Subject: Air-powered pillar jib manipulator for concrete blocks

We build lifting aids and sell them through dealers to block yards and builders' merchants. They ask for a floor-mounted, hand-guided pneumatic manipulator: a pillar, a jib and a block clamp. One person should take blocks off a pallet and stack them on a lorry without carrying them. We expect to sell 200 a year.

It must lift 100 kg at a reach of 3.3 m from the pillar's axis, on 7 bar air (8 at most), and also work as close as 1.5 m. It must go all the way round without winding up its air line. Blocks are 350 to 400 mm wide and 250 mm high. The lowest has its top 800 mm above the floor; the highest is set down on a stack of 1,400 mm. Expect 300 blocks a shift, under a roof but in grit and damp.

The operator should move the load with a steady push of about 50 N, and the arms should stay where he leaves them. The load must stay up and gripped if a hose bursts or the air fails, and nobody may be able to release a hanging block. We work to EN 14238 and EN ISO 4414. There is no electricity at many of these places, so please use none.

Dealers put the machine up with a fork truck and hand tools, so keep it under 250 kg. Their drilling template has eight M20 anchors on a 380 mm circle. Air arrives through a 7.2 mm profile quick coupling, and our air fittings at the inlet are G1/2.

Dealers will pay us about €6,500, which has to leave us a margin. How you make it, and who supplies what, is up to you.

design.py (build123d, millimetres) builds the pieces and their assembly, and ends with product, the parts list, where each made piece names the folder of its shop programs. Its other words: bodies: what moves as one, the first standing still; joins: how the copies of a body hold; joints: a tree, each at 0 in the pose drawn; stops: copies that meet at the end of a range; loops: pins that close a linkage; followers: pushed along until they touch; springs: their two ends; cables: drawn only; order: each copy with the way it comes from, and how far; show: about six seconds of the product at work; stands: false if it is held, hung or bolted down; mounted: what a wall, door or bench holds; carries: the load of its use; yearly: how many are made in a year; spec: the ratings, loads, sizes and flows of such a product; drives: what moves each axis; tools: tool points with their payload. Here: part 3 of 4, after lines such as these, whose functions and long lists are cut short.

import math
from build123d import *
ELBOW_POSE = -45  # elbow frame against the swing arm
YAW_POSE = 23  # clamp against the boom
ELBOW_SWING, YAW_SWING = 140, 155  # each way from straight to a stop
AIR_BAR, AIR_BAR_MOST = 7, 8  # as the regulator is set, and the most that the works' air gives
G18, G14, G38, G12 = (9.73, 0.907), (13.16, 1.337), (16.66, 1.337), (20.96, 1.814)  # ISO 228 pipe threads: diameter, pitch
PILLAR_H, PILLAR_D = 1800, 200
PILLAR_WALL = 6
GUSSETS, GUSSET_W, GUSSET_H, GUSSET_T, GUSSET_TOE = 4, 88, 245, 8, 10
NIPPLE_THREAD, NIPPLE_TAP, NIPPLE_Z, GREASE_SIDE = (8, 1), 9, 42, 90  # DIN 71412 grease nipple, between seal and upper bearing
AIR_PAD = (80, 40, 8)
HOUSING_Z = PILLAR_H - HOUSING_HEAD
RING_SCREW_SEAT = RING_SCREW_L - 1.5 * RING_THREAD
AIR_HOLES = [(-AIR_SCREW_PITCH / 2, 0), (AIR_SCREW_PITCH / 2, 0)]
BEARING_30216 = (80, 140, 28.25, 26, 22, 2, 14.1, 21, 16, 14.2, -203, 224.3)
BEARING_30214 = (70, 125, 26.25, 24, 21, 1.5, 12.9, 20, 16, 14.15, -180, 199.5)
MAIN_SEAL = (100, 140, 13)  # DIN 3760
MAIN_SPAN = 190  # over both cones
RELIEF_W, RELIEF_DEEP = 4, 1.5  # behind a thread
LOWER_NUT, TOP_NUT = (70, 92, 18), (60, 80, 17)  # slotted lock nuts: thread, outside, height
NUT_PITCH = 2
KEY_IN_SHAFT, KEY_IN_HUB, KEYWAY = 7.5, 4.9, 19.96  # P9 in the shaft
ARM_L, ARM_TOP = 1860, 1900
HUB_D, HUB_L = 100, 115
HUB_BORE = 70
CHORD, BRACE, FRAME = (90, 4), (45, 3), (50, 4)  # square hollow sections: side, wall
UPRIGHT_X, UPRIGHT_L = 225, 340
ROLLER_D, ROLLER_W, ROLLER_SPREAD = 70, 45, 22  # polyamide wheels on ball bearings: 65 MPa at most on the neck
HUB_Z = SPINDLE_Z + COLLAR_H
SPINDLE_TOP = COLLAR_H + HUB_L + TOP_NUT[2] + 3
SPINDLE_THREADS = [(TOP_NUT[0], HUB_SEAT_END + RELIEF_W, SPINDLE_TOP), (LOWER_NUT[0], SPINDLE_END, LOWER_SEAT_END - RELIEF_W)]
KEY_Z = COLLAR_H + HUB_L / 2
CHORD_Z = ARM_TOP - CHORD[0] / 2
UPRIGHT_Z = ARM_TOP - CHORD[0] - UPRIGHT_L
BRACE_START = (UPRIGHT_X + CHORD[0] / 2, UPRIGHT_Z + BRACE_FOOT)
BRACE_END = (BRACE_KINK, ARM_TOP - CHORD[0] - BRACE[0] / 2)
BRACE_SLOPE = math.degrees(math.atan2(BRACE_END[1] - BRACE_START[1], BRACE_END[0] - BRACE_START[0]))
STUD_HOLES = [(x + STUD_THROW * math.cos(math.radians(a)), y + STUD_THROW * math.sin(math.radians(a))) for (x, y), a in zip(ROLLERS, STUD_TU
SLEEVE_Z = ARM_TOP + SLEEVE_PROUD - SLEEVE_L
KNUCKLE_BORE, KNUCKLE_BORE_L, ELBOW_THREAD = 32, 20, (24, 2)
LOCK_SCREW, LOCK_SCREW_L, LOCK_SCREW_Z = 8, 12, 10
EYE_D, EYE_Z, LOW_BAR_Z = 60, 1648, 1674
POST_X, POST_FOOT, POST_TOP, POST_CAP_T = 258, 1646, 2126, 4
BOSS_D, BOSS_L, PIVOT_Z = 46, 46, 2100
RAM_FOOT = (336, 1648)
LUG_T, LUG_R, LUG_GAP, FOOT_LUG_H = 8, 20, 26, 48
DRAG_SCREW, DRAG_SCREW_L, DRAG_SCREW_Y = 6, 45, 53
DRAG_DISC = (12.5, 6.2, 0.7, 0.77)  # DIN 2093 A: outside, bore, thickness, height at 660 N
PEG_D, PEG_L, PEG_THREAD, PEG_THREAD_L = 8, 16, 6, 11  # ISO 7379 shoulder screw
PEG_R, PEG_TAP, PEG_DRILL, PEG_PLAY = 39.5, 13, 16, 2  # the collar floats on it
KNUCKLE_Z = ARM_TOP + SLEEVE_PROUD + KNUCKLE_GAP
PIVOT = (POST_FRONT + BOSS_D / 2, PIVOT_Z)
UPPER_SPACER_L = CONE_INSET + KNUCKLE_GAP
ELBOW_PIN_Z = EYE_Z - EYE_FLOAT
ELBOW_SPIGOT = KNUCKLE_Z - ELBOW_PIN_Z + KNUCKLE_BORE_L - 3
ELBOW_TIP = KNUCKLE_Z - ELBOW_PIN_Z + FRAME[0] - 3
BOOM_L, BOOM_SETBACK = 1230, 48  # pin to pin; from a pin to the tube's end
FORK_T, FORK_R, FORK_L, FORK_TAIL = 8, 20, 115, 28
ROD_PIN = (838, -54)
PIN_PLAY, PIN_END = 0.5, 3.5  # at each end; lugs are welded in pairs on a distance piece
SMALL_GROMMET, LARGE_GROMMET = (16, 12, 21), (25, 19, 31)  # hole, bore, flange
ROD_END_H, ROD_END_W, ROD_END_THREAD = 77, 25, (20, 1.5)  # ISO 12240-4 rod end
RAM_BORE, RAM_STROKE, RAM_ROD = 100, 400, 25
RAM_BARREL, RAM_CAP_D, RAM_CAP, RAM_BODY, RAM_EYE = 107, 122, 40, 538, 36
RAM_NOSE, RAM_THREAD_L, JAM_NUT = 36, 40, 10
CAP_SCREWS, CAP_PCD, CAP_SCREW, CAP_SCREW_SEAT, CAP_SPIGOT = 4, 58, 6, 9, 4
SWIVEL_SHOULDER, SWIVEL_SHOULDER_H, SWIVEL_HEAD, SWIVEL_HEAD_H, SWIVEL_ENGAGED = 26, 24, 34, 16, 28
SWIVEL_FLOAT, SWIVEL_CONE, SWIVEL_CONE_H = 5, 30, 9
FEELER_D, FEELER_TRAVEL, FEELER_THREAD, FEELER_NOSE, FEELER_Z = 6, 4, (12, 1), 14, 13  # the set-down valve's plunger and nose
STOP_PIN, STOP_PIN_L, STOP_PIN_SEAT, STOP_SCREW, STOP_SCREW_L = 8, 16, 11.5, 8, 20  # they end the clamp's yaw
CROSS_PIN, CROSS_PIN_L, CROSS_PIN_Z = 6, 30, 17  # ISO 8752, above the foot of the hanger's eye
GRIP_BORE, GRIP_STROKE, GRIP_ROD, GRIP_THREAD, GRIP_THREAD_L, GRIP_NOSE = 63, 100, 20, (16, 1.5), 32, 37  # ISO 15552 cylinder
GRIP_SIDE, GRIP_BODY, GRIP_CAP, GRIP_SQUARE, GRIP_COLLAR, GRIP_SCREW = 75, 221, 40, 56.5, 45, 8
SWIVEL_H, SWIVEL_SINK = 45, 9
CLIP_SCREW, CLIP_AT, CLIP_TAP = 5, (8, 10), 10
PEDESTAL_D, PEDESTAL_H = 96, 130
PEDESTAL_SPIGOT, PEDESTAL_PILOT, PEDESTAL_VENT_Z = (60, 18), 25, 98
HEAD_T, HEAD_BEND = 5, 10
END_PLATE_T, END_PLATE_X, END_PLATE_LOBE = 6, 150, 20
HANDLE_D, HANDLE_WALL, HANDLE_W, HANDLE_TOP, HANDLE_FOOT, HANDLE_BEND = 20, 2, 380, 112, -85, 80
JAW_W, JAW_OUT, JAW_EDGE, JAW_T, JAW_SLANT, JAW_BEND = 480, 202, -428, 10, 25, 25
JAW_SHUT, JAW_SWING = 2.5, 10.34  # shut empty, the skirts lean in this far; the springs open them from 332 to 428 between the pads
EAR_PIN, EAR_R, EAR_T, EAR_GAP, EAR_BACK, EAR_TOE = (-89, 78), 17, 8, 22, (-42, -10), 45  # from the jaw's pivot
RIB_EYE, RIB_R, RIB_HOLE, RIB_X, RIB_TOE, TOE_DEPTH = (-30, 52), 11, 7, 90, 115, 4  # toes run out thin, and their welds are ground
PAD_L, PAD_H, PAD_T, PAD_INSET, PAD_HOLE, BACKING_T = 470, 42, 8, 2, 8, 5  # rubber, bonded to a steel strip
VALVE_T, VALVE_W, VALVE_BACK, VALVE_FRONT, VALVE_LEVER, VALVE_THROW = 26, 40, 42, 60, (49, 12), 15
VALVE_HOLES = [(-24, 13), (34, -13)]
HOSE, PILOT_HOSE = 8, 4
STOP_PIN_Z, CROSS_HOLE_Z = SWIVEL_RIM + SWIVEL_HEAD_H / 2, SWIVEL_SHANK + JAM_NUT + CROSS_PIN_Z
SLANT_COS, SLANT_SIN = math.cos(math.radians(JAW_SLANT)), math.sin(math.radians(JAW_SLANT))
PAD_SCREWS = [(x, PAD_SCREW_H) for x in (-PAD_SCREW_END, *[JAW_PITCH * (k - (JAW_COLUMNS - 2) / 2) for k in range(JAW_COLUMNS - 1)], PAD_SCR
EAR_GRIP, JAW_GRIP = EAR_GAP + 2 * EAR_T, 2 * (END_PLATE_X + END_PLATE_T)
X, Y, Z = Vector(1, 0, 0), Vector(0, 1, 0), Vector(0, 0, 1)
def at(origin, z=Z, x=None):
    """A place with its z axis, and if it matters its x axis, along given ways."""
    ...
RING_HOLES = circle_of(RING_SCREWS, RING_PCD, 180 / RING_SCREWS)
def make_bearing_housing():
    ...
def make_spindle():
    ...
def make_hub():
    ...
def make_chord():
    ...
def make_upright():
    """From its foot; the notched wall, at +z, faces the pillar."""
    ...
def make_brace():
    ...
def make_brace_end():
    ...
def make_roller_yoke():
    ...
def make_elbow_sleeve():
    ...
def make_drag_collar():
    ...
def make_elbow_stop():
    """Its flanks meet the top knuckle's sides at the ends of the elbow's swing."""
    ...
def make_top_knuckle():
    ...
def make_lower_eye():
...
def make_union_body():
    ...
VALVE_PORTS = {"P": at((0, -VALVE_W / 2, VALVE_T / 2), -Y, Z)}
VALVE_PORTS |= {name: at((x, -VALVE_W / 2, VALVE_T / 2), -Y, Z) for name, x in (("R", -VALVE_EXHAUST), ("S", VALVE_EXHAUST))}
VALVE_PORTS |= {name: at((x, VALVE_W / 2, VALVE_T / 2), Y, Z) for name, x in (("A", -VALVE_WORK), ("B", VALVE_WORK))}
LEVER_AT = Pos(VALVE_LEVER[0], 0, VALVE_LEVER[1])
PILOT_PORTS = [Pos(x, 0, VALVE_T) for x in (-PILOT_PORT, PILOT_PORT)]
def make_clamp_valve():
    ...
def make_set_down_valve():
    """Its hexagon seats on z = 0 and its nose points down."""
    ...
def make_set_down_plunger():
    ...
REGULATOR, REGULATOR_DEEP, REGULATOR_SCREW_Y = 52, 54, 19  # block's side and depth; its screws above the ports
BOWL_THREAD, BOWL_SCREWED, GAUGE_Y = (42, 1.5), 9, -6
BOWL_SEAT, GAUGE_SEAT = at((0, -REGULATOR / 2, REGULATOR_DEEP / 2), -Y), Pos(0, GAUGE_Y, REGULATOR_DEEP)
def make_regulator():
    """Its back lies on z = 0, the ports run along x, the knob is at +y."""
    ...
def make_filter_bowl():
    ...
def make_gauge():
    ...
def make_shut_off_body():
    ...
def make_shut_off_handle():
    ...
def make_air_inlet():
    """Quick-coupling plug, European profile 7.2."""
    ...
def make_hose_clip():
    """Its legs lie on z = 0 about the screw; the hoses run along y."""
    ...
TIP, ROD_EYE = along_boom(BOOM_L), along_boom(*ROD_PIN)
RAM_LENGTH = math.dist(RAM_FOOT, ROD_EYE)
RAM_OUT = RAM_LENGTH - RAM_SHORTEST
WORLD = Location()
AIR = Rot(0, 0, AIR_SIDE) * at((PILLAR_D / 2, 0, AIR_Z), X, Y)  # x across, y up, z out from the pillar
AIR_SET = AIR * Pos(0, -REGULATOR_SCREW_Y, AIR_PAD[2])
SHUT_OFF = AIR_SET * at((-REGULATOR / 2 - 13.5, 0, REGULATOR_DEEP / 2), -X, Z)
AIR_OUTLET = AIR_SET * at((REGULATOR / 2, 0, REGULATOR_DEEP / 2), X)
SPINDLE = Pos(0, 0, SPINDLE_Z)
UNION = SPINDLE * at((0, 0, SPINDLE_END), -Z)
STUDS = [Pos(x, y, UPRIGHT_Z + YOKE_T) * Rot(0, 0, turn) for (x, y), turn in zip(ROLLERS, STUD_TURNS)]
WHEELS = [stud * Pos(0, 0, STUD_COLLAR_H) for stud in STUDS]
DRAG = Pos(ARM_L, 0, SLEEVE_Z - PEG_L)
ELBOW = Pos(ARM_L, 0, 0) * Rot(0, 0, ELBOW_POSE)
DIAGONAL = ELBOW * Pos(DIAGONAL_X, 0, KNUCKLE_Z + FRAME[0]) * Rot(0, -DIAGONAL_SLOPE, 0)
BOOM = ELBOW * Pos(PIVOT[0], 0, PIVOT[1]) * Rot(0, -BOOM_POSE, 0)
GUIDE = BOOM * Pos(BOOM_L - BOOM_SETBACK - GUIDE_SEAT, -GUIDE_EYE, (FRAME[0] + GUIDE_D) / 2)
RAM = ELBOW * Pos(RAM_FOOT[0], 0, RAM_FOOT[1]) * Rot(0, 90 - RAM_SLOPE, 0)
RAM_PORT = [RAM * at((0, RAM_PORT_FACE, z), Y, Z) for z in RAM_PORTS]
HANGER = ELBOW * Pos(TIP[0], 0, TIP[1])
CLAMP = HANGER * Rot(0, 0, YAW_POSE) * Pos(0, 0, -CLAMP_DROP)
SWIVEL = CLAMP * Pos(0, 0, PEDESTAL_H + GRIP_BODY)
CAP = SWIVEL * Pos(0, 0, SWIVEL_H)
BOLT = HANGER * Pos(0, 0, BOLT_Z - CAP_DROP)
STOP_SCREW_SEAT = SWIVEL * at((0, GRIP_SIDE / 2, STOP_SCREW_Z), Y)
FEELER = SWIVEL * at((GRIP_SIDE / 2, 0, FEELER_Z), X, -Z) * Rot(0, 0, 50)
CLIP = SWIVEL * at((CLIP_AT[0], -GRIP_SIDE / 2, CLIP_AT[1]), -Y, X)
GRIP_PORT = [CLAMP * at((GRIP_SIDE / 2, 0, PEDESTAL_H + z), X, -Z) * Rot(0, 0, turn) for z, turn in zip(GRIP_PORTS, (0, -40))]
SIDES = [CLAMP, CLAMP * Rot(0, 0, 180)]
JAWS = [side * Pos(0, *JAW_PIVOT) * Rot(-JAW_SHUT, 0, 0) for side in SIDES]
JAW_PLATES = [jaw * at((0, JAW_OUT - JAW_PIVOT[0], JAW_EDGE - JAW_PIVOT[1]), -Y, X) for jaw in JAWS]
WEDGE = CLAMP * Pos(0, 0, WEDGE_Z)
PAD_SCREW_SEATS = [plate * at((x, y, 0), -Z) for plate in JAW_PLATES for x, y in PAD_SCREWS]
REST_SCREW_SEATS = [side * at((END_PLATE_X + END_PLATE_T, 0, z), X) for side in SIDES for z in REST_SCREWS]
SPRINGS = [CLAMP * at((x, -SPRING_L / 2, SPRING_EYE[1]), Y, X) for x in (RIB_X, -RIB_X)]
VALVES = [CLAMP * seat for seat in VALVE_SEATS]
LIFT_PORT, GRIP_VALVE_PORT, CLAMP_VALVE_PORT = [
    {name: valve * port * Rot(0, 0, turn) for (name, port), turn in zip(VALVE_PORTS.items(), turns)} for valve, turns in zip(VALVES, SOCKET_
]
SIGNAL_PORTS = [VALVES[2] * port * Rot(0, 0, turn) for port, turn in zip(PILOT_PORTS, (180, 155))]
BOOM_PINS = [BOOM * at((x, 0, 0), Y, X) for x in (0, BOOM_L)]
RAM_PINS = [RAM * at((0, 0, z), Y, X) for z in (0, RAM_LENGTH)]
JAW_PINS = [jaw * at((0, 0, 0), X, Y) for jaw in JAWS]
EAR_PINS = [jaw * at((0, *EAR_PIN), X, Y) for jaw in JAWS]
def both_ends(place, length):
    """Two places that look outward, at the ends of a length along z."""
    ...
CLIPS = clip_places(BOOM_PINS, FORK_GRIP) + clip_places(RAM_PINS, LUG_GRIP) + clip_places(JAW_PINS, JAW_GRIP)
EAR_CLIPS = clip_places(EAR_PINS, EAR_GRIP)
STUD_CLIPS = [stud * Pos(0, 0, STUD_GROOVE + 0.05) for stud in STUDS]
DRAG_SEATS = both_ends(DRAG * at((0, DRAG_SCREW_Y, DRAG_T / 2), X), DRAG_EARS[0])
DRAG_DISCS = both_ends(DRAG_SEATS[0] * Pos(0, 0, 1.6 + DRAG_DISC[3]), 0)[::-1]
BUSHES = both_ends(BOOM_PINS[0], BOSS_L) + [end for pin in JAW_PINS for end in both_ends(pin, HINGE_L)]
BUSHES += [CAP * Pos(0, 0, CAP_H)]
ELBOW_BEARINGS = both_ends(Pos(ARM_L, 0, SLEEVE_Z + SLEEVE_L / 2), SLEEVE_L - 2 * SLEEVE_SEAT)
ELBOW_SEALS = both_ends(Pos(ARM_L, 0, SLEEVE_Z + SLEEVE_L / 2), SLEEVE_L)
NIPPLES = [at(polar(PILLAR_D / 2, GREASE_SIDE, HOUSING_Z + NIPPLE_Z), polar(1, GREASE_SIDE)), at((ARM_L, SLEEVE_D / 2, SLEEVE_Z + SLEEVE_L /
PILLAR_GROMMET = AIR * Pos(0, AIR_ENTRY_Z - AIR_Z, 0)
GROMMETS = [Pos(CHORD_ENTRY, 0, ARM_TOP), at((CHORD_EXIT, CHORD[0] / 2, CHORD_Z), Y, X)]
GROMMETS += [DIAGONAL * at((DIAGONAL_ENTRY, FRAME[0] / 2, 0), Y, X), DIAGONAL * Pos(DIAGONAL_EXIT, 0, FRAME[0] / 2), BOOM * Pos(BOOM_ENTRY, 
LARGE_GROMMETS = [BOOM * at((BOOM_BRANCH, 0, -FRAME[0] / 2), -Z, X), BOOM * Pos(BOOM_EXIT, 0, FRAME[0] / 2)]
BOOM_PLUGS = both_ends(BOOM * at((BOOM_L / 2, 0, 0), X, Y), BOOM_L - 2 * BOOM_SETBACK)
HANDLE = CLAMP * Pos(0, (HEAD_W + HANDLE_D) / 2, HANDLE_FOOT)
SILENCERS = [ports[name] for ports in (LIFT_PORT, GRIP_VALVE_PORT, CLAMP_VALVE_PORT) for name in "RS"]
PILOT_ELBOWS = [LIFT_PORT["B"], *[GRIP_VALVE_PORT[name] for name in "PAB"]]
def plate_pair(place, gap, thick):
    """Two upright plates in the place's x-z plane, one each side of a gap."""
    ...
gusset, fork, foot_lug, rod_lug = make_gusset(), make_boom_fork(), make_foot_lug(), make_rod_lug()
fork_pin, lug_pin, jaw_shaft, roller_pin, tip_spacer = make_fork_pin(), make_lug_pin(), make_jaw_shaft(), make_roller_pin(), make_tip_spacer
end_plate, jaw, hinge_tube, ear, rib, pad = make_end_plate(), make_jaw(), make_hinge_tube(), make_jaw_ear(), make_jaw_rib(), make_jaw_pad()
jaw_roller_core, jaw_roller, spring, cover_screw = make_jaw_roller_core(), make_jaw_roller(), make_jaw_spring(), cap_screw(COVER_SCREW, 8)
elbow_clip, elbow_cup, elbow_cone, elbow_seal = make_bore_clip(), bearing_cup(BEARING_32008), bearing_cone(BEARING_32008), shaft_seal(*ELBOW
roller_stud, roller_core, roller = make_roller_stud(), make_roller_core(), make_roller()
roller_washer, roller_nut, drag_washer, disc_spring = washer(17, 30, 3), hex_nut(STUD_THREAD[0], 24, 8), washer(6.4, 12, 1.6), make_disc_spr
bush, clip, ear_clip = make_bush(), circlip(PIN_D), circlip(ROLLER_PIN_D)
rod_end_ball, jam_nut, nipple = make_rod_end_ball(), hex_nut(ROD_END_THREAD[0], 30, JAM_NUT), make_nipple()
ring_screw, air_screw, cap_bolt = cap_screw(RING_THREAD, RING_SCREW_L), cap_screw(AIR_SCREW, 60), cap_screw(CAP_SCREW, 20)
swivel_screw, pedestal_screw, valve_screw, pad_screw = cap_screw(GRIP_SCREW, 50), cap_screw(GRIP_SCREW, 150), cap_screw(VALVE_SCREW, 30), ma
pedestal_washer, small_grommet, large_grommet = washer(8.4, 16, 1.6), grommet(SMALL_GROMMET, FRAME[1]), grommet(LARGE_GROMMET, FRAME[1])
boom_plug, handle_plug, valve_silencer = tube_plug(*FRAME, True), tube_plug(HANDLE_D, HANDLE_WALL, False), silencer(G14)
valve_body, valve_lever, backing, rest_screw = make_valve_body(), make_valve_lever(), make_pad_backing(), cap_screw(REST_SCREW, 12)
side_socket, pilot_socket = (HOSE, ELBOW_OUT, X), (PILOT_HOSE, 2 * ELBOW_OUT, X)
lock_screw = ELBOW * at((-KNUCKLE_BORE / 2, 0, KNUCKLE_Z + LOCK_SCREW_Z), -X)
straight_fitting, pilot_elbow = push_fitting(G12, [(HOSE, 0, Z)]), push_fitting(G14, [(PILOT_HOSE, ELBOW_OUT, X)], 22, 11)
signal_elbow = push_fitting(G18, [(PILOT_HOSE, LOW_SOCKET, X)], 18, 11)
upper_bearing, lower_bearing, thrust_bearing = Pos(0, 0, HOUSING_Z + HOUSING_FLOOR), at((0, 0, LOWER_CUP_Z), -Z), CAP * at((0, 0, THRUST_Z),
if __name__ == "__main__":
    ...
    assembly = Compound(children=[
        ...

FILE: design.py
        Pos(0, 0, HOUSING_Z) * make_bearing_housing(),  # Bearing housing-1
        *[Pos(x, y, HOUSING_Z + RING_SCREW_SEAT) * ring_screw for x, y in RING_HOLES],  # Housing screw
        upper_bearing * bearing_cup(BEARING_30216),  # Upper bearing cup-1
        upper_bearing * bearing_cone(BEARING_30216),  # Upper bearing cone-1
        lower_bearing * bearing_cup(BEARING_30214),  # Lower bearing cup-1
        lower_bearing * bearing_cone(BEARING_30214),  # Lower bearing cone-1
        at((0, 0, PILLAR_H), -Z) * shaft_seal(*MAIN_SEAL),  # Main seal-1
        *[place * nipple for place in NIPPLES],  # Grease nipple
        SPINDLE * make_spindle(),  # Spindle-1
        SPINDLE * at((0, 0, -MAIN_SPAN), -Z) * slotted_nut(*LOWER_NUT),  # Bearing nut-1
        SPINDLE * at((KEY_IN_SHAFT - HUB_BORE / 2, 0, KEY_Z), -X, Z) * make_key(),  # Hub key-1
        Pos(0, 0, HUB_Z + HUB_L) * slotted_nut(*TOP_NUT),  # Hub nut-1
        UNION * make_union_stem(),  # Rotary union stem-1
        UNION * make_union_body(),  # Rotary union body-1
        AIR_SET * make_regulator(),  # Filter regulator-1
        AIR_SET * BOWL_SEAT * make_filter_bowl(),  # Filter bowl-1
        AIR_SET * GAUGE_SEAT * make_gauge(),  # Gauge-1
        *[AIR * Pos(x, y, AIR_PAD[2] + REGULATOR_DEEP) * air_screw for x, y in AIR_HOLES],  # Regulator screw
        SHUT_OFF * make_shut_off_body(),  # Shut-off valve-1
        SHUT_OFF * make_shut_off_handle(),  # Shut-off handle-1
        SHUT_OFF * Pos(0, 0, 24) * make_air_inlet(),  # Air inlet-1
        *[place * straight_fitting for place in (AIR_OUTLET, SPINDLE * Pos(0, 0, SPINDLE_TOP))],  # Straight fitting
        PILLAR_GROMMET * grommet(SMALL_GROMMET, PILLAR_WALL),  # Pillar grommet-1
        Pos(0, 0, HUB_Z) * Rot(0, 0, 180) * make_hub(),  # Hub-1
        Pos(0, 0, CHORD_Z) * make_chord(),  # Chord-1
        at((UPRIGHT_X, 0, UPRIGHT_Z), -X, Z) * make_upright(),  # Upright-1
        Pos(BRACE_START[0], 0, BRACE_START[1]) * Rot(0, -BRACE_SLOPE, 0) * make_brace(),  # Brace-1
        Pos(BRACE_END[0], 0, BRACE_END[1]) * make_brace_end(),  # Brace end-1
        Pos(0, 0, UPRIGHT_Z) * make_roller_yoke(),  # Roller yoke-1
        *[place * roller_stud for place in STUDS],  # Roller stud
        *[place * roller_core for place in WHEELS],  # Roller core
        *[place * roller for place in WHEELS],  # Roller
        *[at((x, y, UPRIGHT_Z), -Z) * roller_washer for x, y in STUD_HOLES],  # Roller washer
        *[at((x, y, UPRIGHT_Z - 3), -Z) * roller_nut for x, y in STUD_HOLES],  # Roller nut
        Pos(ARM_L, 0, SLEEVE_Z) * Rot(0, 0, 90) * make_elbow_sleeve(),  # Elbow sleeve-1
        Pos(ARM_L, 0, ARM_TOP) * make_elbow_stop(),  # Elbow stop-1
        *[place * elbow_clip for place in ELBOW_BEARINGS],  # Sleeve circlip
        *[place * elbow_cup for place in ELBOW_BEARINGS],  # Elbow bearing cup
        *[place * elbow_cone for place in ELBOW_BEARINGS],  # Elbow bearing cone
        *[place * Rot(180, 0, 0) * elbow_seal for place in ELBOW_SEALS],  # Elbow seal
        ELBOW * Pos(0, 0, KNUCKLE_Z - UPPER_SPACER_L) * make_upper_spacer(),  # Upper spacer-1
        ELBOW * Pos(0, 0, ELBOW_PIN_Z) * make_elbow_pin(),  # Elbow pin-1
        lock_screw * make_lock_screw(),  # Lock screw-1
        lock_screw * make_lock_tip(),  # Lock screw tip-1
        DRAG * make_drag_collar(),  # Drag collar-1
        DRAG * at((0, -PEG_R, PEG_L), -Z) * make_drag_peg(),  # Drag peg-1
        *[place * drag_washer for place in DRAG_SEATS],  # Drag washer
        *[place * disc_spring for place in DRAG_DISCS],  # Disc spring
        DRAG_DISCS[1] * Pos(0, 0, DRAG_DISC[3]) * cap_screw(DRAG_SCREW, DRAG_SCREW_L),  # Drag screw-1
        DRAG_SEATS[1] * Pos(0, 0, 1.6) * hex_nut(DRAG_SCREW, 10, 5.2, 1.8),  # Drag nut-1
        ELBOW * Pos(0, 0, KNUCKLE_Z) * make_top_knuckle(),  # Top knuckle-1
        ELBOW * Pos(0, 0, EYE_Z) * make_lower_eye(),  # Lower eye-1
        ELBOW * Pos(0, 0, KNUCKLE_Z + FRAME[0] / 2) * make_middle_bar(),  # Middle bar-1
        ELBOW * Pos(0, 0, LOW_BAR_Z) * make_lower_bar(),  # Lower bar-1
        ELBOW * at((POST_X, 0, POST_FOOT), -X, Z) * make_post(),  # Post-1
        ELBOW * Pos(POST_X, 0, POST_TOP) * make_post_cap(),  # Post cap-1
        DIAGONAL * make_diagonal(),  # Diagonal-1
        BOOM_PINS[0] * Pos(0, 0, -BOSS_L / 2) * make_pivot_boss(),  # Pivot boss-1
        *[place * foot_lug for place in plate_pair(ELBOW * Pos(RAM_FOOT[0], 0, RAM_FOOT[1]), LUG_GAP, LUG_T)],  # Foot lug
        BOOM * make_boom(),  # Boom-1
        *[place * fork for end in (BOOM, BOOM * Pos(BOOM_L, 0, 0) * Rot(0, 180, 0)) for place in plate_pair(end, FRAME[0], FORK_T)],  # Boom fork
        *[place * rod_lug for place in plate_pair(BOOM * Pos(ROD_PIN[0], 0, ROD_PIN[1]), LUG_GAP, LUG_T)],  # Rod lug
        GUIDE * make_hose_guide(),  # Hose guide-1
        *[place * boom_plug for place in BOOM_PLUGS],  # Boom plug
        *[place * small_grommet for place in GROMMETS],  # Grommet
        *[place * large_grommet for place in LARGE_GROMMETS],  # Large grommet
        *[place * fork_pin for place in BOOM_PINS],  # Fork pin
        *[place * lug_pin for place in RAM_PINS],  # Lug pin
        *[place * tip_spacer for place in both_ends(BOOM_PINS[1], ROD_END_W + PIN_PLAY)],  # Tip spacer
        *[place * bush for place in BUSHES],  # Bush
        *[place * clip for place in CLIPS + STUD_CLIPS],  # Circlip
        RAM * make_ram_rear_cap(),  # Lift cylinder rear cap-1
        RAM * make_ram_barrel(),  # Lift cylinder barrel-1
        RAM * make_ram_front_cap(),  # Lift cylinder front cap-1
        RAM * Pos(0, 0, RAM_EYE + RAM_CAP + RAM_OUT) * make_ram_rod(),  # Lift cylinder rod-1
        RAM_PORT[0] * push_fitting(G12, [side_socket, pilot_socket], 44, 22, stem=True),  # Load-holding valve-1
        RAM_PORT[1] * silencer(G12, stem=True),  # Cylinder breather-1
        RAM * Pos(0, 0, RAM_LENGTH) * make_rod_end(),  # Rod end-1
        HANGER * make_hanger_eye(),  # Hanger eye-1
        *[place * rod_end_ball for place in (RAM * Pos(0, 0, RAM_LENGTH), HANGER)],  # Rod end ball
        *[place * Pos(0, 0, -ROD_END_H - JAM_NUT) * jam_nut for place in (RAM * Pos(0, 0, RAM_LENGTH), HANGER)],  # Jam nut
        BOLT * make_swivel_bolt(),  # Swivel bolt-1
        BOLT * at((CROSS_PIN_L / 2, 0, CROSS_HOLE_Z), X, Z) * make_cross_pin(),  # Cross pin-1
        BOLT * at((0, STOP_PIN_SEAT - SWIVEL_HEAD / 2, STOP_PIN_Z), -Y) * make_stop_pin(),  # Stop pin-1
        BOLT * Pos(0, 0, -SWIVEL_SHOULDER_H) * make_set_down_spring(),  # Set-down spring-1
        thrust_bearing * make_thrust_shaft_washer(),  # Thrust shaft washer-1
        thrust_bearing * make_thrust_housing_washer(),  # Thrust housing washer-1
        CAP * make_swivel_cap(),  # Swivel cap-1
        *[CAP * Pos(x, y, CAP_SCREW_SEAT) * cap_bolt for x, y in CAP_HOLES],  # Cap screw
        SWIVEL * make_swivel_housing(),  # Swivel housing-1
        *[SWIVEL * Pos(x, y, SWIVEL_H - SWIVEL_SINK) * swivel_screw for x, y in GRIP_HOLES],  # Swivel screw
        STOP_SCREW_SEAT * cap_screw(STOP_SCREW, STOP_SCREW_L),  # Stop screw-1
        FEELER * make_set_down_valve(),  # Set-down valve-1
        FEELER * make_set_down_plunger(),  # Set-down plunger-1
        CLIP * make_hose_clip(),  # Hose clip-1
        CLIP * Pos(0, 0, 1.6) * cap_screw(CLIP_SCREW, 10),  # Clip screw-1
        CLAMP * Pos(0, 0, PEDESTAL_H) * make_grip_cylinder(),  # Clamp cylinder-1
        WEDGE * at((0, 0, GRIP_SHOULDER), -Z, X) * make_grip_rod(),  # Clamp cylinder rod-1
        GRIP_PORT[0] * push_fitting(G38, [(HOSE, HIGH_SOCKET, X)], 37, 17, stem=True),  # Throttle elbow-1
        GRIP_PORT[1] * push_fitting(G38, [side_socket, pilot_socket], 39, 17, stem=True),  # Grip-holding valve-1
        CLAMP * make_pedestal(),  # Pedestal-1
        *[CLAMP * at((x, y, -HEAD_T), -Z) * pedestal_washer for x, y in GRIP_HOLES],  # Pedestal washer
        *[CLAMP * at((x, y, -HEAD_T - 1.6), -Z) * pedestal_screw for x, y in GRIP_HOLES],  # Pedestal screw
        CLAMP * make_clamp_head(),  # Clamp head-1
        *[side * at((END_PLATE_X, 0, 0), X, Y) * end_plate for side in SIDES],  # End plate
        HANDLE * make_handle(),  # Handle-1
        *[HANDLE * at((end * HANDLE_W / 2, 0, 0), -Z) * handle_plug for end in (1, -1)],  # Handle plug
        *[place * jaw for place in JAW_PLATES],  # Jaw
        *[place * hinge_tube for place in JAW_PINS],  # Hinge tube
        *[place * Pos(0, 0, x) * ear for place in JAW_PINS for x in (EAR_GAP / 2, -EAR_GAP / 2 - EAR_T)],  # Jaw ear
        *[place * Pos(0, 0, x - EAR_T / 2) * rib for place in JAW_PINS for x in (RIB_X, -RIB_X)],  # Jaw rib
        *[place * Pos(0, 0, JAW_T) * backing for place in JAW_PLATES],  # Pad backing
        *[place * Pos(0, 0, JAW_T + BACKING_T) * pad for place in JAW_PLATES],  # Jaw pad
        *[place * pad_screw for place in PAD_SCREW_SEATS],  # Pad screw
        CLAMP * Pos(0, 0, REST_Z) * make_depth_rest(),  # Depth rest-1
        *[place * rest_screw for place in REST_SCREW_SEATS],  # Rest screw
        *[place * jaw_shaft for place in JAW_PINS],  # Jaw shaft
        CLAMP * Pos(0, 0, -PEDESTAL_SPIGOT[1]) * make_wedge_bush(),  # Wedge bush-1
        WEDGE * make_wedge(),  # Wedge-1
        *[place * jaw_roller_core for place in EAR_PINS],  # Jaw roller core
        *[place * jaw_roller for place in EAR_PINS],  # Jaw roller
        *[place * roller_pin for place in EAR_PINS],  # Roller pin
        *[place * ear_clip for place in EAR_CLIPS],  # Roller circlip
        *[place * spring for place in SPRINGS],  # Jaw spring
        VALVES[0] * valve_body,  # Lift valve-1
        VALVES[0] * LEVER_AT * valve_lever,  # Lift valve lever-1
        VALVES[1] * valve_body,  # Grip valve-1
        VALVES[1] * LEVER_AT * valve_lever,  # Grip valve lever-1
        VALVES[2] * make_clamp_valve(),  # Clamp valve-1

        *[valve * Pos(x, y, VALVE_T) * valve_screw for valve in VALVES for x, y in VALVE_HOLES],  # Valve screw
        *[place * valve_silencer for place in SILENCERS],  # Silencer
        LIFT_PORT["P"] * push_fitting(G14, [side_socket, (HOSE, 2 * ELBOW_OUT, X), (PILOT_HOSE, 2 * ELBOW_OUT, -Y)], 40),  # Branch elbow-1
        LIFT_PORT["A"] * push_fitting(G14, [side_socket], 25, stem=True),  # Lift throttle-1
        *[place * pilot_elbow for place in PILOT_ELBOWS],  # Pilot elbow
        *[place * signal_elbow for place in SIGNAL_PORTS],  # Signal elbow
        CLAMP_VALVE_PORT["P"] * push_fitting(G14, [(HOSE, HIGH_SOCKET, X)], 28),  # Non-return elbow-1
        CLAMP_VALVE_PORT["A"] * push_fitting(G14, [side_socket, pilot_socket], 38),  # Tapped elbow-1
        CLAMP_VALVE_PORT["B"] * push_fitting(G14, [side_socket], 23.5),  # Valve elbow-1
    ])


# ================================================================ product
def spot(place, *xyz):
    return [round(v, 4) for v in (place * Pos(*(xyz or (0, 0, 0)))).position]


def way(place, direction=Z):
    return [round(v, 6) for v in ((place * Pos(direction)).position - place.position).normalized()]


def copies(name, *numbers):
    return [f"{name}-{n}" for n in numbers]


def ones(*names):
    return [f"{name}-1" for name in names]


def made(name, material="mild steel S235", finish="#d8140f paint", **more):
    return {name: {"folder": name.lower().replace(" ", "_").replace("-", "_"), "material": material, "finish": finish, **more}}


def bought(name, sold_as, material=None, finish=None, grams=None, *threads, **more):
    given = {"bought": sold_as, "material": material, "finish": finish, "grams": grams, "threads": list(threads), **more}
    return {name: {key: value for key, value in given.items() if value}}


def thread(size, place, length, male=False):
    """A thread that starts at the place and runs down its z axis."""
    return {"male": male, "d": size[0], "pitch": size[1], "from": spot(place), "to": spot(place, 0, 0, -length)}


def fitting(name, sold_as, port, finish, grams):
    return bought(name, sold_as, "brass", finish, grams, thread(port, WORLD, PORT_FITTING[port][2], True))


def bearing(name, sold_as, cup_grams, cone_grams):
    return bought(f"{name} cup", sold_as, "bearing steel 100Cr6", "ground steel", cup_grams) | bought(f"{name} cone", sold_as, "bearing steel 100Cr6", "ground steel", cone_grams)


def force(bore, bar):
    return round(math.pi / 4 * bore**2 * bar / 10)


def boom_angle(length):
    """The boom's rise from the pose when the lift cylinder measures this much between its pins."""
    a, b = math.dist(PIVOT, RAM_FOOT), math.dist(PIVOT, ROD_EYE)
    spread = [math.degrees(math.acos((a * a + b * b - c * c) / (2 * a * b))) for c in (length, RAM_LENGTH)]
    return spread[0] - spread[1]


LIFT_CYLINDER = f"round air cylinder {RAM_BORE} x {RAM_STROKE}, rear eye, cushioned, {force(RAM_BORE, AIR_BAR)} N at {AIR_BAR} bar, 10 bar most"
GRIP_CYLINDER = f"ISO 15552 air cylinder {GRIP_BORE} x {GRIP_STROKE}, {force(GRIP_BORE, AIR_BAR)} N at {AIR_BAR} bar, 10 bar most"
HAND_VALVE_NAME = "hand lever air valve 5/3, G1/4, spring-centred, vented middle, 10 bar"
SET_DOWN_NAME = "ball-plunger air valve 3/2, normally closed, spring return, switches at 2 mm of 4, nose M12 x 1, 4 mm tubes, 10 bar"
LOCK_SCREW_NAME = "set screw with brass tip M8 x 12, socket 4"
ROD_END_NAME = "female rod end M20 x 1.5, right-hand, bore 20, 42.5 kN"
THRUST_NAME = "single-direction thrust ball bearing 51104, caged, 20 x 35 x 10, 15 kN"
ROLLER_NAME = "heavy-duty cast polyamide wheel 70 x 45 on two ball bearings, bore 20, 700 kg"
JAW_ROLLER_NAME = "yoke track roller NUTR 17 X, 17 x 40 x 21, 18 kN"
UNION_NAME = "rotary air union G1/2, 8 mm tube, ball bearing, 10 bar"
REGULATOR_NAME = "air filter regulator G1/2, 40 micron, 0.5 to 10 bar"
SHUT_OFF_NAME = "venting mini ball valve G1/2, male to female, T handle, 15 bar"
VALVE_THREADS = [thread(G14, port, 9) for port in VALVE_PORTS.values()]
S355, C45, ALUMINIUM = "structural steel S355", "steel C45", "aluminium 6061-T6"
RED_PIECES = ["Base flange", "Pillar", "Pillar cover", "Gusset", "Air pad", "Elbow stop", "Post cap", "Foot lug", "Boom fork", "Rod lug", "End plate", "Depth rest"]
RED_S355 = ["Chord", "Upright", "Brace", "Brace end", "Middle bar", "Lower bar", "Post", "Diagonal", "Boom"]  # hollow sections, EN 10219 S355J2H
RED_S355 += ["Pillar neck", "Pillar ring", "Bearing housing", "Hub", "Elbow sleeve", "Lower eye", "Pivot boss", "Clamp head", "Jaw", "Hinge tube", "Jaw ear", "Jaw rib"]

PIECES = {}
for entry in [
    *[made(name) for name in RED_PIECES],
    *[made(name, S355) for name in RED_S355],
    made("Top knuckle", S355, threads=[thread(ELBOW_THREAD, Pos(0, 0, FRAME[0]), FRAME[0] - KNUCKLE_BORE_L)]),
    made("Wedge", "alloy steel 42CrMo4", "blackened steel"),
    *[made(name, "spring steel", "zinc steel") for name in ("Jaw spring", "Set-down spring")],
    made("Roller stud", "alloy steel 42CrMo4", "blackened steel"),
    made("Drag collar", "phenolic laminate", "#5a2a1a plastic"),
    made("Pad backing", finish="blackened steel"),
    made("Handle", finish="#8c1014 paint"),
    made("Roller yoke", finish="#3a2c2c paint"),
    made("Hose guide", S355, "#8890a4 paint"),
    made("Spindle", C45, "blackened steel", threads=[thread((d, NUT_PITCH), Pos(0, 0, z1), z1 - z0, True) for d, z0, z1 in SPINDLE_THREADS]),
    made("Elbow pin", "alloy steel 42CrMo4", "blackened steel", threads=[thread(ELBOW_THREAD, Pos(0, 0, ELBOW_TIP), ELBOW_TIP - ELBOW_SPIGOT - RELIEF_W, True)]),
    *[made(name, C45, "blackened steel") for name in ("Upper spacer", "Tip spacer", "Swivel cap", "Swivel bolt", "Fork pin", "Lug pin", "Jaw shaft", "Roller pin")],
    *[made(name, ALUMINIUM, "anodised aluminium") for name in ("Swivel housing", "Pedestal")],
    made("Jaw pad", "rubber NR", "black rubber"),
    bearing("Upper bearing", "taper roller bearing 30216, 80 x 140 x 28.25", 528, 1072),
    bearing("Lower bearing", "taper roller bearing 30214, 70 x 125 x 26.25", 412, 838),
    bearing("Elbow bearing", "taper roller bearing 32008, 40 x 68 x 19", 89, 181),
    bought("Main seal", "rotary shaft seal 100 x 140 x 13, type A, nbr", "rubber", "black rubber", 170),
    bought("Elbow seal", "rotary shaft seal 48 x 68 x 8, type A, nbr", "rubber", "black rubber", 30),
    bought("Bearing nut", "self-locking slotted bearing nut KMK 14, M70 x 2", "steel", "blackened steel", 330, thread((LOWER_NUT[0], NUT_PITCH), Pos(0, 0, LOWER_NUT[2]), LOWER_NUT[2])),
    bought("Hub nut", "self-locking slotted bearing nut KMK 12, M60 x 2", "steel", "blackened steel", 240, thread((TOP_NUT[0], NUT_PITCH), Pos(0, 0, TOP_NUT[2]), TOP_NUT[2])),
    bought("Hub key", "parallel key DIN6885 A 20 x 12 x 80, steel C45", C45, "bright steel", 143),
    bought("Grease nipple", "grease nipple M8x1, DIN 71412 A, straight", "zinc steel", "zinc steel", 4.4, thread(NIPPLE_THREAD, WORLD, 5.5, True)),
    bought("Roller core", ROLLER_NAME, "bearing steel 100Cr6", "ground steel", 150),
    bought("Roller", ROLLER_NAME, "PA6", "white plastic", 190),
    *[bought(name, JAW_ROLLER_NAME, "bearing steel 100Cr6", "ground steel", grams) for name, grams in (("Jaw roller core", 32), ("Jaw roller", 115))],
    bought("Bush", "flanged composite bush 20 x 23 x 16.5, flange 30", "mild steel strip with sintered bronze and PTFE lining", "tin-plated steel", 16),
    bought("Wedge bush", "wrapped composite bush 45 x 50 x 20", "mild steel strip with sintered bronze and PTFE lining", "tin-plated steel", 56),
    bought("Circlip", "shaft circlip DIN 471 20 x 1.2, groove 19 x 1.3", "spring steel", "blackened spring steel", 1.3),
    bought("Sleeve circlip", "bore circlip DIN 472 68 x 2.5, groove 71 x 2.65", "spring steel", "blackened spring steel", 17),
    bought("Roller circlip", "shaft circlip DIN 471 17 x 1, groove 16.2 x 1.1", "spring steel", "blackened spring steel", 0.8),
    *[bought(name, ROD_END_NAME, "zinc steel", "zinc steel", 286, thread(ROD_END_THREAD, Pos(0, 0, 33 - ROD_END_H), 33)) for name in ("Rod end", "Hanger eye")],
    bought("Rod end ball", ROD_END_NAME, "bearing steel", "chrome", 94),
    *[bought(name, THRUST_NAME, "bearing steel 100Cr6", "ground steel", grams) for name, grams in (("Thrust shaft washer", 15), ("Thrust housing washer", 24))],
    bought("Lift cylinder rear cap", LIFT_CYLINDER, "aluminium", "black paint", 1150, thread(G12, at((0, RAM_PORT_FACE, RAM_PORTS[0]), Y), 12)),
    bought("Lift cylinder barrel", LIFT_CYLINDER, "aluminium", "#5c5a64 paint", 1400),
    bought("Lift cylinder front cap", LIFT_CYLINDER, "aluminium", "black paint", 1050, thread(G12, at((0, RAM_PORT_FACE, RAM_PORTS[1]), Y), 12)),
    bought("Lift cylinder rod", LIFT_CYLINDER, "chromed steel C45", "#80808a chrome", 2700, thread(ROD_END_THREAD, Pos(0, 0, RAM_BODY - RAM_CAP + RAM_NOSE + RAM_THREAD_L), RAM_THREAD_L, True)),
    bought("Clamp cylinder", GRIP_CYLINDER, "aluminium", "anodised aluminium", 1600, *[thread(G38, at((GRIP_SIDE / 2, 0, z), X), 10) for z in GRIP_PORTS],
           *[thread((GRIP_SCREW, 1.25), at((x, y, z), out), GRIP_TAP) for x, y in GRIP_HOLES for z, out in ((0, -Z), (GRIP_BODY, Z))]),
    bought("Clamp cylinder rod", GRIP_CYLINDER, "chromed steel C45", "chrome", 800, thread(GRIP_THREAD, Pos(0, 0, GRIP_SHOULDER + GRIP_THREAD_L), GRIP_THREAD_L, True)),
    bought("Lift valve", HAND_VALVE_NAME, "aluminium", "black paint", 230, *VALVE_THREADS),
    bought("Lift valve lever", HAND_VALVE_NAME, "steel", "black plastic", 30),
    bought("Grip valve", HAND_VALVE_NAME, "aluminium", "black paint", 230, *VALVE_THREADS),
    bought("Grip valve lever", HAND_VALVE_NAME, "steel", "black plastic", 30),
    bought("Clamp valve", "air-piloted valve 5/2, G1/4, bistable, two G1/8 pilots, 10 bar", "aluminium", "black paint", 240, *VALVE_THREADS, *[thread(G18, port, 7) for port in PILOT_PORTS]),
    bought("Set-down valve", SET_DOWN_NAME, "brass", "black plastic", 55, thread(FEELER_THREAD, WORLD, FEELER_NOSE, True)),
    bought("Set-down plunger", SET_DOWN_NAME, "hardened steel", "ground steel", 5),
    bought("Rotary union stem", UNION_NAME, "brass", "nickel", 60, thread(G12, WORLD, 9, True)),
    bought("Rotary union body", UNION_NAME, "brass", "nickel", 90),
    bought("Filter regulator", REGULATOR_NAME, "aluminium", "dark grey paint", 380, thread(G18, GAUGE_SEAT, 11), thread(BOWL_THREAD, BOWL_SEAT, BOWL_SCREWED),
           *[thread(G12, at((side * REGULATOR / 2, 0, REGULATOR_DEEP / 2), X * side), 13) for side in (1, -1)]),
    bought("Filter bowl", REGULATOR_NAME, "PC", "clear", 60, thread(BOWL_THREAD, WORLD, BOWL_SCREWED, True)),
    bought("Gauge", "regulator air gauge, 40 mm dial, 0 to 10 bar, G1/8", "brass", "black paint", 72, thread(G18, WORLD, 8, True)),
    bought("Shut-off valve", SHUT_OFF_NAME, "brass", "nickel", 95, thread(G12, Pos(0, 0, -13.5), 10.5, True), thread(G12, Pos(0, 0, 24), 11)),
    bought("Shut-off handle", SHUT_OFF_NAME, "aluminium", "red", 8),
    fitting("Air inlet", "quick-coupling air plug G1/2, profile 7.2, 16 bar", G12, "nickel", 45),
    fitting("Straight fitting", "push-in pneumatic fitting G1/2, 8 mm tube, straight, 10 bar", G12, "nickel", 56),
    fitting("Load-holding valve", "pilot-operated air check valve with throttle and manual release G1/2, 8 mm tube, 4 mm pilot, 10 bar", G12, "black plastic", 120),
    fitting("Grip-holding valve", "pilot-operated air check valve with bleed screw G3/8, 8 mm tube, 4 mm pilot, 10 bar", G38, "black plastic", 70),
    fitting("Cylinder breather", "air exhaust throttle with sintered silencer G1/2", G12, "brass", 45),
    fitting("Silencer", "flat sintered air silencer G1/4", G14, "brass", 12),
    fitting("Throttle elbow", "one-way air throttle elbow G3/8, 8 mm tube, 10 bar", G38, "#2c2c78 plastic", 55),
    fitting("Lift throttle", "one-way air throttle elbow G1/4, meters the air that leaves the valve, 8 mm tube, 10 bar", G14, "black plastic", 35),
    fitting("Valve elbow", "push-in elbow G1/4, 8 mm tube, swivelling, 10 bar", G14, "black plastic", 22),
    fitting("Pilot elbow", "reducing push-in air elbow G1/4 for a 4 mm pilot line, 10 bar", G14, "black plastic", 20),
    fitting("Signal elbow", "push-in air elbow G1/8 for a 4 mm pilot line, 10 bar", G18, "black plastic", 10),
    fitting("Branch elbow", "triple push-in air elbow G1/4, two 8 mm tubes and a 4 mm pilot line, 10 bar", G14, "black plastic", 42),
    fitting("Tapped elbow", "double push-in air elbow G1/4, an 8 mm tube and a 4 mm pilot line, 10 bar", G14, "black plastic", 34),
    fitting("Non-return elbow", "push-in non-return elbow G1/4, 8 mm tube, 10 bar", G14, "black plastic", 28),
    bought("Pillar grommet", "push-in rubber grommet, 16 mm hole, 12 mm bore, 6 mm wall", "rubber", "black rubber", 2),
    bought("Grommet", "push-in rubber grommet, 16 mm hole, 12 mm bore, 4 mm wall", "rubber", "black rubber", 1.7),
    bought("Large grommet", "push-in rubber grommet, 25 mm hole, 19 mm bore, 4 mm wall", "rubber", "black rubber", 3.5),
    bought("Boom plug", "tube end plug for tube 50 x 50 x 2.5-4.5", "polyethylene", "black plastic", 15),
    bought("Handle plug", "tube end plug for tube dia. 20 x 1-2", "polyethylene", "black plastic", 2),
    bought("Hose clip", "long-leg rubber-lined hose clip for a 16 mm bundle, M5", "zinc steel", "black rubber", 9),
    bought("Housing screw", "ISO4762 M10x50"),
    bought("Regulator screw", "ISO4762 M5x60"),
    bought("Cap screw", "ISO4762 M6x20"),
    bought("Swivel screw", "ISO4762 M8x50"),
    bought("Pedestal screw", "ISO4762 M8x150"),
    bought("Valve screw", "ISO4762 M4x30"),
    bought("Clip screw", "ISO4762 M5x10"),
    bought("Cover screw", "ISO4762 M5x8"),
    bought("Pad screw", "ISO10642 M6x16"),
    bought("Rest screw", "ISO4762 M6x12"),
    bought("Stop screw", "ISO4762 M8x20"),
    bought("Stop pin", "ISO2338 8x16"),
    bought("Cross pin", "slotted spring pin ISO 8752 6 x 30, heavy duty, 26.04 kN", "spring steel", "oiled spring steel", 3.945),
    bought("Drag screw", "ISO4762 M6x45"),
    bought("Drag washer", "ISO7089 M6"),
    bought("Drag nut", "ISO7040 M6"),
    bought("Disc spring", "disc spring DIN 2093 A, 12.5 x 6.2 x 0.7, 660 N", "spring steel 51CrV4", "phosphated, dark grey", 0.5),
    bought("Drag peg", "shoulder screw 8 x 16, M6, ISO 7379, 12.9", "alloy steel 12.9", "blackened steel", 13.5, thread((PEG_THREAD, 1), Pos(0, 0, -2.6), PEG_THREAD_L - 2.6, True)),
    bought("Lock screw", LOCK_SCREW_NAME, "steel, 45H", "black steel", 2.5, thread((LOCK_SCREW, 1.25), Pos(0, 0, LOCK_SCREW_L), LOCK_SCREW_L - LOCK_TIP[1], True)),
    bought("Lock screw tip", LOCK_SCREW_NAME, "brass", "brass", 0.3),
    bought("Jam nut", "ISO4035 M20x1.5"),
    bought("Roller nut", "ISO4035 M16x1.5"),
    bought("Roller washer", "ISO7089 M16"),
    bought("Pedestal washer", "ISO7089 M8"),
]:
    PIECES |= entry

BODIES = {
    "pillar": ones("Base flange", "Pillar"),
    "shut-off": ones("Shut-off handle"),
    "arm": ones("Spindle", "Upper bearing cone", "Lower bearing cone", "Bearing nut", "Hub key", "Hub nut", "Rotary union stem", "Hub", "Chord", "Upright", "Brace")
    + ones("Brace end", "Roller yoke", "Elbow sleeve", "Elbow stop", "Drag collar", "Drag peg", "Drag screw", "Drag nut") + ["Straight fitting-2", "Grease nipple-2"]
    + [f"{name}-{n}" for name in ("Roller stud", "Roller core", "Roller washer", "Roller nut", "Drag washer", "Disc spring") for n in (1, 2)] + copies("Circlip", 13, 14)
    + [f"{name}-{n}" for name in ("Sleeve circlip", "Elbow bearing cup", "Elbow seal", "Grommet") for n in (1, 2)],
    "near roller": ["Roller-1"],
    "far roller": ["Roller-2"],
    "elbow frame": ones("Top knuckle", "Lower eye", "Middle bar", "Lower bar", "Post", "Post cap", "Diagonal", "Pivot boss", "Elbow pin", "Upper spacer", "Lug pin")
    + ones("Lock screw", "Lock screw tip") + copies("Foot lug", 1, 2) + copies("Elbow bearing cone", 1, 2) + copies("Bush", 1, 2) + copies("Grommet", 3, 4) + copies("Circlip", 5, 6),
    "boom": ones("Boom", "Hose guide") + ["Grommet-5", "Lug pin-2"] + copies("Boom fork", 1, 2, 3, 4) + copies("Circlip", 1, 2, 3, 4, 7, 8)
    + [f"{name}-{n}" for name in ("Rod lug", "Boom plug", "Large grommet", "Fork pin", "Tip spacer", "Rod end ball") for n in (1, 2)],
    "lift barrel": ones("Lift cylinder rear cap", "Lift cylinder barrel", "Lift cylinder front cap", "Load-holding valve", "Cylinder breather"),
    "lift rod": ones("Lift cylinder rod", "Rod end", "Jam nut"),
    "hanger": ["Jam nut-2"] + ones("Hanger eye", "Swivel bolt", "Cross pin", "Stop pin", "Set-down spring"),
    "thrust ring": ones("Thrust shaft washer"),
    "clamp": ones("Clamp head", "Handle", "Pedestal", "Clamp cylinder", "Swivel housing", "Swivel cap", "Thrust housing washer", "Hose clip", "Clip screw", "Wedge bush")
    + ones("Lift valve", "Grip valve", "Clamp valve", "Set-down valve", "Grip-holding valve", "Stop screw", "Depth rest")
    + ones("Throttle elbow", "Lift throttle", "Branch elbow", "Tapped elbow", "Valve elbow", "Non-return elbow")
    + [f"{name}-{n}" for name in ("Valve screw", "Silencer") for n in (1, 2, 3, 4, 5, 6)]
    + [f"{name}-{n}" for name in ("Cap screw", "Swivel screw", "Pedestal screw", "Pedestal washer", "Rest screw", "Pilot elbow") for n in (1, 2, 3, 4)]
    + [f"{name}-{n}" for name in ("End plate", "Handle plug", "Jaw shaft", "Signal elbow") for n in (1, 2)] + ["Bush-7"] + copies("Circlip", 9, 10, 11, 12),
    "plunger": ones("Set-down plunger"),
    "wedge": ones("Clamp cylinder rod", "Wedge"),
    "lift lever": ones("Lift valve lever"),
    "grip lever": ones("Grip valve lever"),
}
JAW_NAMES = ["far jaw", "near jaw"]
JAW_SCREWS = [copies("Pad screw", *range(k * len(PAD_SCREWS) + 1, (k + 1) * len(PAD_SCREWS) + 1)) for k in (0, 1)]
for k, name in enumerate(JAW_NAMES):
    BODIES[name] = [f"{piece}-{k + 1}" for piece in ("Jaw", "Hinge tube", "Pad backing", "Jaw pad", "Roller pin", "Jaw roller core")]
    BODIES[name] += [f"{piece}-{2 * k + n}" for piece in ("Jaw ear", "Jaw rib", "Roller circlip") for n in (1, 2)]
    BODIES[name] += copies("Bush", 2 * k + 3, 2 * k + 4) + JAW_SCREWS[k]
    BODIES[f"{name} roller"] = [f"Jaw roller-{k + 1}"]
BODIES["clamp"] += copies("Jaw spring", 1, 2)  # they hang between the two jaws

# MAG fillet, flare and butt welds, made in jigs; the bearings' and pins' bores at a seam are finished afterwards, and then the paint goes on.
WELDS = [("Pillar-1", other) for other in ones("Base flange", "Pillar neck", "Air pad") + copies("Gusset", 1, 2, 3, 4)] + [("Pillar neck-1", "Pillar ring-1")]
WELDS += [("Base flange-1", gusset) for gusset in copies("Gusset", 1, 2, 3, 4)]
WELDS += [("Chord-1", other) for other in ones("Hub", "Upright", "Brace end", "Elbow sleeve", "Elbow stop")]
WELDS += [("Upright-1", other) for other in ones("Brace", "Roller yoke")] + [("Brace end-1", other) for other in ones("Brace", "Elbow sleeve")]
WELDS += [("Post-1", other) for other in ones("Middle bar", "Lower bar", "Diagonal", "Post cap", "Pivot boss") + copies("Foot lug", 1, 2)]
WELDS += [("Top knuckle-1", other) for other in ones("Middle bar", "Diagonal")] + [("Lower bar-1", "Lower eye-1")]
WELDS += [("Boom-1", other) for other in copies("Boom fork", 1, 2, 3, 4) + copies("Rod lug", 1, 2) + ones("Hose guide")]
WELDS += [("Clamp head-1", other) for other in copies("End plate", 1, 2) + ones("Handle")]
for k in (1, 2):
    WELDS += [(f"Jaw-{k}", f"Hinge tube-{k}")] + [(f"{piece}-{k}", ear) for piece in ("Jaw", "Hinge tube") for ear in copies("Jaw ear", 2 * k - 1, 2 * k) + copies("Jaw rib", 2 * k - 1, 2 * k)]

PRESSES = [("Bearing housing-1", other) for other in ones("Upper bearing cup", "Lower bearing cup", "Main seal")]
PRESSES += [("Spindle-1", other) for other in ones("Upper bearing cone", "Lower bearing cone", "Hub key")]
PRESSES += [("Elbow sleeve-1", other) for other in copies("Elbow bearing cup", 1, 2) + copies("Elbow seal", 1, 2)]
PRESSES += zip(copies("Bush", *range(1, 8)), ["Pivot boss-1"] * 2 + ["Hinge tube-1"] * 2 + ["Hinge tube-2"] * 2 + ["Swivel cap-1"])
PRESSES += [("Wedge bush-1", "Pedestal-1"), ("Swivel cap-1", "Thrust housing washer-1"), ("Swivel bolt-1", "Stop pin-1")]
PRESSES += [("Cross pin-1", other) for other in ones("Hanger eye", "Swivel bolt")]
PRESSES += [(f"{plug}-{n}", tube) for plug, tube in (("Boom plug", "Boom-1"), ("Handle plug", "Handle-1")) for n in (1, 2)]

CLIPPED_PINS = copies("Fork pin", 1, 2) + copies("Lug pin", 1, 2) + copies("Jaw shaft", 1, 2)
SNAPS = [(f"Circlip-{k + 1}", CLIPPED_PINS[k // 2]) for k in range(len(CLIPS))]
SNAPS += [(f"Roller circlip-{k + 1}", f"Roller pin-{k // 2 + 1}") for k in range(len(EAR_CLIPS))]
SNAPS += zip(copies("Grommet", 1, 2, 3, 4, 5), ["Chord-1"] * 2 + ["Diagonal-1"] * 2 + ["Boom-1"])
SNAPS += [("Large grommet-1", "Boom-1"), ("Large grommet-2", "Boom-1"), ("Pillar grommet-1", "Pillar-1")]
SNAPS += [(clip, "Elbow sleeve-1") for clip in copies("Sleeve circlip", 1, 2)]
SNAPS += zip(copies("Circlip", 13, 14), copies("Roller stud", 1, 2))
GLUED = list(zip(copies("Jaw pad", 1, 2), copies("Pad backing", 1, 2)))  # cold-vulcanising cement, on the blasted and primed strip


def joint(name, on, moves, place, direction=Z, kind="hinge", **more):
    return {"name": name, "type": kind, "on": on, "moves": moves, "at": spot(place), "axis": way(place, direction), **more}


ROD_END_TILT, HANGER_SWING = [-14, 14], [-21, 89]  # the hanger swings from the boom's plug to the hose guide
LIFT_RANGE = [round(-RAM_OUT, 2), round(RAM_STROKE - RAM_OUT, 2)]
ELBOW_RANGE, YAW_RANGE = [-ELBOW_SWING - ELBOW_POSE, ELBOW_SWING - ELBOW_POSE], [-YAW_SWING - YAW_POSE, YAW_SWING - YAW_POSE]
JOINTS = [
    joint("swing", "pillar", "arm", SPINDLE),
    joint("elbow", "arm", "elbow frame", ELBOW * Pos(0, 0, CHORD_Z), range=ELBOW_RANGE, holds_by=ones("Drag collar", "Lower eye")),
    joint("boom", "elbow frame", "boom", BOOM, -Y),
    joint("cylinder foot", "elbow frame", "lift barrel", RAM, -Y),
    joint("lift", "lift barrel", "lift rod", RAM * Pos(0, 0, RAM_PORTS[1]), kind="slide", range=LIFT_RANGE),
    joint("hanger", "boom", "hanger", HANGER, -Y, "ball", range={"tilt": ROD_END_TILT, "lean": ROD_END_TILT, "turn": HANGER_SWING}, holds_by="hand"),
    joint("set-down", "hanger", "thrust ring", BOLT, kind="slide", range=[0, SWIVEL_FLOAT], holds_by="load"),
    joint("yaw", "thrust ring", "clamp", BOLT, range=YAW_RANGE),
    joint("plunger", "clamp", "plunger", FEELER, kind="slide", range=[0, FEELER_TRAVEL]),
    joint("grip", "clamp", "wedge", CLAMP, kind="slide", range=[0, GRIP_STROKE]),
    *[joint(name, "clamp", name, pin, range=[0, JAW_SWING]) for name, pin in zip(JAW_NAMES, JAW_PINS)],
    *[joint(f"{name} roller", name, f"{name} roller", pin) for name, pin in zip(JAW_NAMES, EAR_PINS)],
    *[joint(name, "arm", name, wheel * Pos(0, 0, ROLLER_W / 2)) for name, wheel in zip(("near roller", "far roller"), WHEELS)],
    joint("lift lever", "clamp", "lift lever", VALVES[0] * LEVER_AT, Y, range=[-VALVE_THROW, VALVE_THROW], holds_by=ones("Lift valve", "Lift valve lever")),
    joint("grip lever", "clamp", "grip lever", VALVES[1] * LEVER_AT, Y, range=[-VALVE_THROW, VALVE_THROW], holds_by=ones("Grip valve", "Grip valve lever")),
    joint("shut-off", "pillar", "shut-off", SHUT_OFF, X, range=[0, 90], holds_by=ones("Shut-off valve", "Shut-off handle")),
]
LOOPS = [{"between": ["lift rod", "boom"], "at": spot(RAM_PINS[1]), "axis": way(RAM_PINS[1])}]
STOPS = [{"joint": "elbow", "at": end, "between": ones("Top knuckle", "Elbow stop")} for end in ELBOW_RANGE]
STOPS += [{"joint": "yaw", "at": end, "between": ones("Stop screw", "Stop pin")} for end in YAW_RANGE]
STOPS += [{"joint": "set-down", "at": 0, "between": ones("Thrust shaft washer", "Swivel bolt")}, {"joint": "set-down", "at": SWIVEL_FLOAT, "between": ["Bush-7", "Jam nut-2"]}]
STOPS += [{"joint": "plunger", "at": end, "between": ones("Set-down plunger", "Set-down valve")} for end in (0, FEELER_TRAVEL)]
STOPS += [{"joint": "lift", "at": end, "between": ones("Lift cylinder rod", cap)} for end, cap in zip(LIFT_RANGE, ("Lift cylinder rear cap", "Lift cylinder front cap"))]
STOPS += [{"joint": "grip", "at": end, "between": ones("Clamp cylinder rod", "Clamp cylinder")} for end in (0, GRIP_STROKE)]
STOPS += [{"joint": "lift lever", "at": end, "between": ones("Lift valve lever", "Lift valve")} for end in (-VALVE_THROW, VALVE_THROW)]
STOPS += [{"joint": "grip lever", "at": end, "between": ones("Grip valve lever", "Grip valve")} for end in (-VALVE_THROW, VALVE_THROW)]


def put(names, place=None, travel=40, direction=Z):
    """One step of the assembly: the copies come in along the place's axis."""
    names = [names] if isinstance(names, str) else names
    return {"put": names, "from": way(place, direction), "travel": travel} if place else {"put": names}


def each(name, first, places, travel=30, direction=Z):
    return [put(f"{name}-{first + k}", place, travel, direction) for k, place in enumerate(places)]


def group(name, *steps):
    return {"group": name, "steps": list(steps)}


def pinned(pin, place, grip, clip, first, places):
    return [put(pin, place, grip + 20), *each(clip, first, places[first - 1:first + 1], 15)]


def jaw_group(k):
    name, plate = JAW_NAMES[k], JAW_PLATES[k]
    inward = Vector(0, -SLANT_SIN, SLANT_COS)
    return group(
        name,
        put(f"Jaw-{k + 1}"),
        put(f"Hinge tube-{k + 1}", plate, 50, inward),
        *each("Jaw ear", 2 * k + 1, [plate, plate], 60, inward),
        *each("Jaw rib", 2 * k + 1, [plate, plate], 60, inward),
        put([f"Jaw roller core-{k + 1}", f"Jaw roller-{k + 1}"], JAWS[k], 50),
        *pinned(f"Roller pin-{k + 1}", EAR_PINS[k], EAR_GRIP, "Roller circlip", 2 * k + 1, EAR_CLIPS),
        *each("Bush", 2 * k + 3, BUSHES[2 * k + 2:2 * k + 4]),
        put(f"@pad {k + 1}", plate, 20),
        put(JAW_SCREWS[k], plate, 25, -Z),
    )


# Every screw, plain nut and the wedge go in with medium thread locker; bearings are packed with grease.
ORDER = [
    group(
        "pillar",
        put("Base flange-1"),
        put("Pillar-1", WORLD),
        *each("Gusset", 1, [WORLD] * GUSSETS),
        put("Pillar neck-1", WORLD),
        put("Pillar ring-1", WORLD),
        put("Air pad-1", AIR),
        put("Pillar grommet-1", AIR),
    ),
    group(
        "cartridge",
        put("Bearing housing-1"),
        put(ones("Upper bearing cup", "Upper bearing cone"), WORLD, 60),  # the cone is pressed on the spindle first
        put("Spindle-1", WORLD, 260),
        put(ones("Lower bearing cup", "Lower bearing cone"), WORLD, 70, -Z),
        put("Bearing nut-1", WORLD, 40, -Z),
        put("Main seal-1", WORLD, 170),
        put(ones("Rotary union stem", "Rotary union body"), UNION),
        put("Hub key-1", WORLD, 30, -X),
        put("Grease nipple-1", NIPPLES[0]),
    ),
    group(
        "arm",
        put("Chord-1"),
        put("Hub-1", WORLD, 60, -X),
        put("Elbow sleeve-1", WORLD, 60, X),
        put("Upright-1", WORLD, 40, -Z),
        put("Brace end-1", WORLD, 60, -Z),
        put("Brace-1", WORLD, 80, -Y),
        put("Roller yoke-1", WORLD, 30, -Z),
        put("Elbow stop-1", WORLD),
        *each("Sleeve circlip", 1, ELBOW_BEARINGS, 40),
        *[put([f"Elbow bearing cup-{k + 1}", f"Elbow bearing cone-{k + 1}"], place) for k, place in enumerate(ELBOW_BEARINGS)],
        *each("Elbow seal", 1, ELBOW_SEALS),
        put("Upper spacer-1", WORLD),
        put("Grease nipple-2", NIPPLES[1]),
        *each("Grommet", 1, GROMMETS[:2]),
    ),
    group(
        "elbow frame",
        put("Post-1"),
        put("Middle bar-1", ELBOW, 40, -X),
        put("Top knuckle-1", ELBOW, 40, -X),
        put("Lower bar-1", ELBOW, 40, -X),
        put("Lower eye-1", ELBOW, 40, -X),
        put("Diagonal-1", ELBOW, 70, Y),
        put("Post cap-1", ELBOW),
        put("Pivot boss-1", ELBOW, 40, X),
        *each("Foot lug", 1, [ELBOW] * 2, 40, X),
        *each("Bush", 1, BUSHES[:2]),
        *each("Grommet", 3, GROMMETS[2:4]),
        put("Drag collar-1", WORLD, 30),
    ),
    group(
        "boom",
        put("Boom-1"),
        put(copies("Boom fork", 1, 3), BOOM, 30, Y),
        put(copies("Boom fork", 2, 4), BOOM, 30, -Y),
        *each("Rod lug", 1, [BOOM] * 2, 30, -Z),
        put("Hose guide-1", BOOM),
        *[{"put": [f"Boom plug-{k + 1}"], "path": [[18 * v for v in way(place)], [80 * v for v in way(BOOM, -Z)]]} for k, place in enumerate(BOOM_PLUGS)],
        put("Grommet-5", BOOM),
        *each("Large grommet", 1, LARGE_GROMMETS),
    ),
    group(
        "lift cylinder",
        put(ones("Lift cylinder rear cap", "Lift cylinder barrel", "Lift cylinder front cap", "Lift cylinder rod")),
        put("Jam nut-1", RAM, 50),
        put(ones("Rod end", "Rod end ball"), RAM),
        put("Load-holding valve-1", RAM_PORT[0]),
        put("Cylinder breather-1", RAM_PORT[1]),
    ),
    *[group(f"pad {k + 1}", put(f"Pad backing-{k + 1}"), put(f"Jaw pad-{k + 1}", plate, 20)) for k, plate in enumerate(JAW_PLATES)],
    jaw_group(0),
    jaw_group(1),
    group("swivel bolt", put("Swivel bolt-1"), put("Stop pin-1", BOLT, 20, -Y), put("Set-down spring-1", BOLT, 110)),
    group(
        "swivel",
        put("Swivel cap-1"),
        put("Bush-7", CLAMP),
        put(ones("Thrust housing washer", "Thrust shaft washer"), CLAMP, 45, -Z),
        put("@swivel bolt", CLAMP, 110, -Z),
        put("Jam nut-2", CLAMP, 50),
        put(["Hanger eye-1", "Rod end ball-2"], CLAMP),
        put("Cross pin-1", BOLT, 40, X),
    ),
    group("pedestal", put("Pedestal-1"), put("Wedge bush-1", CLAMP, 30, -Z)),
    group("clamp cylinder", put(ones("Clamp cylinder", "Clamp cylinder rod")), put("Wedge-1", CLAMP, 50, -Z)),
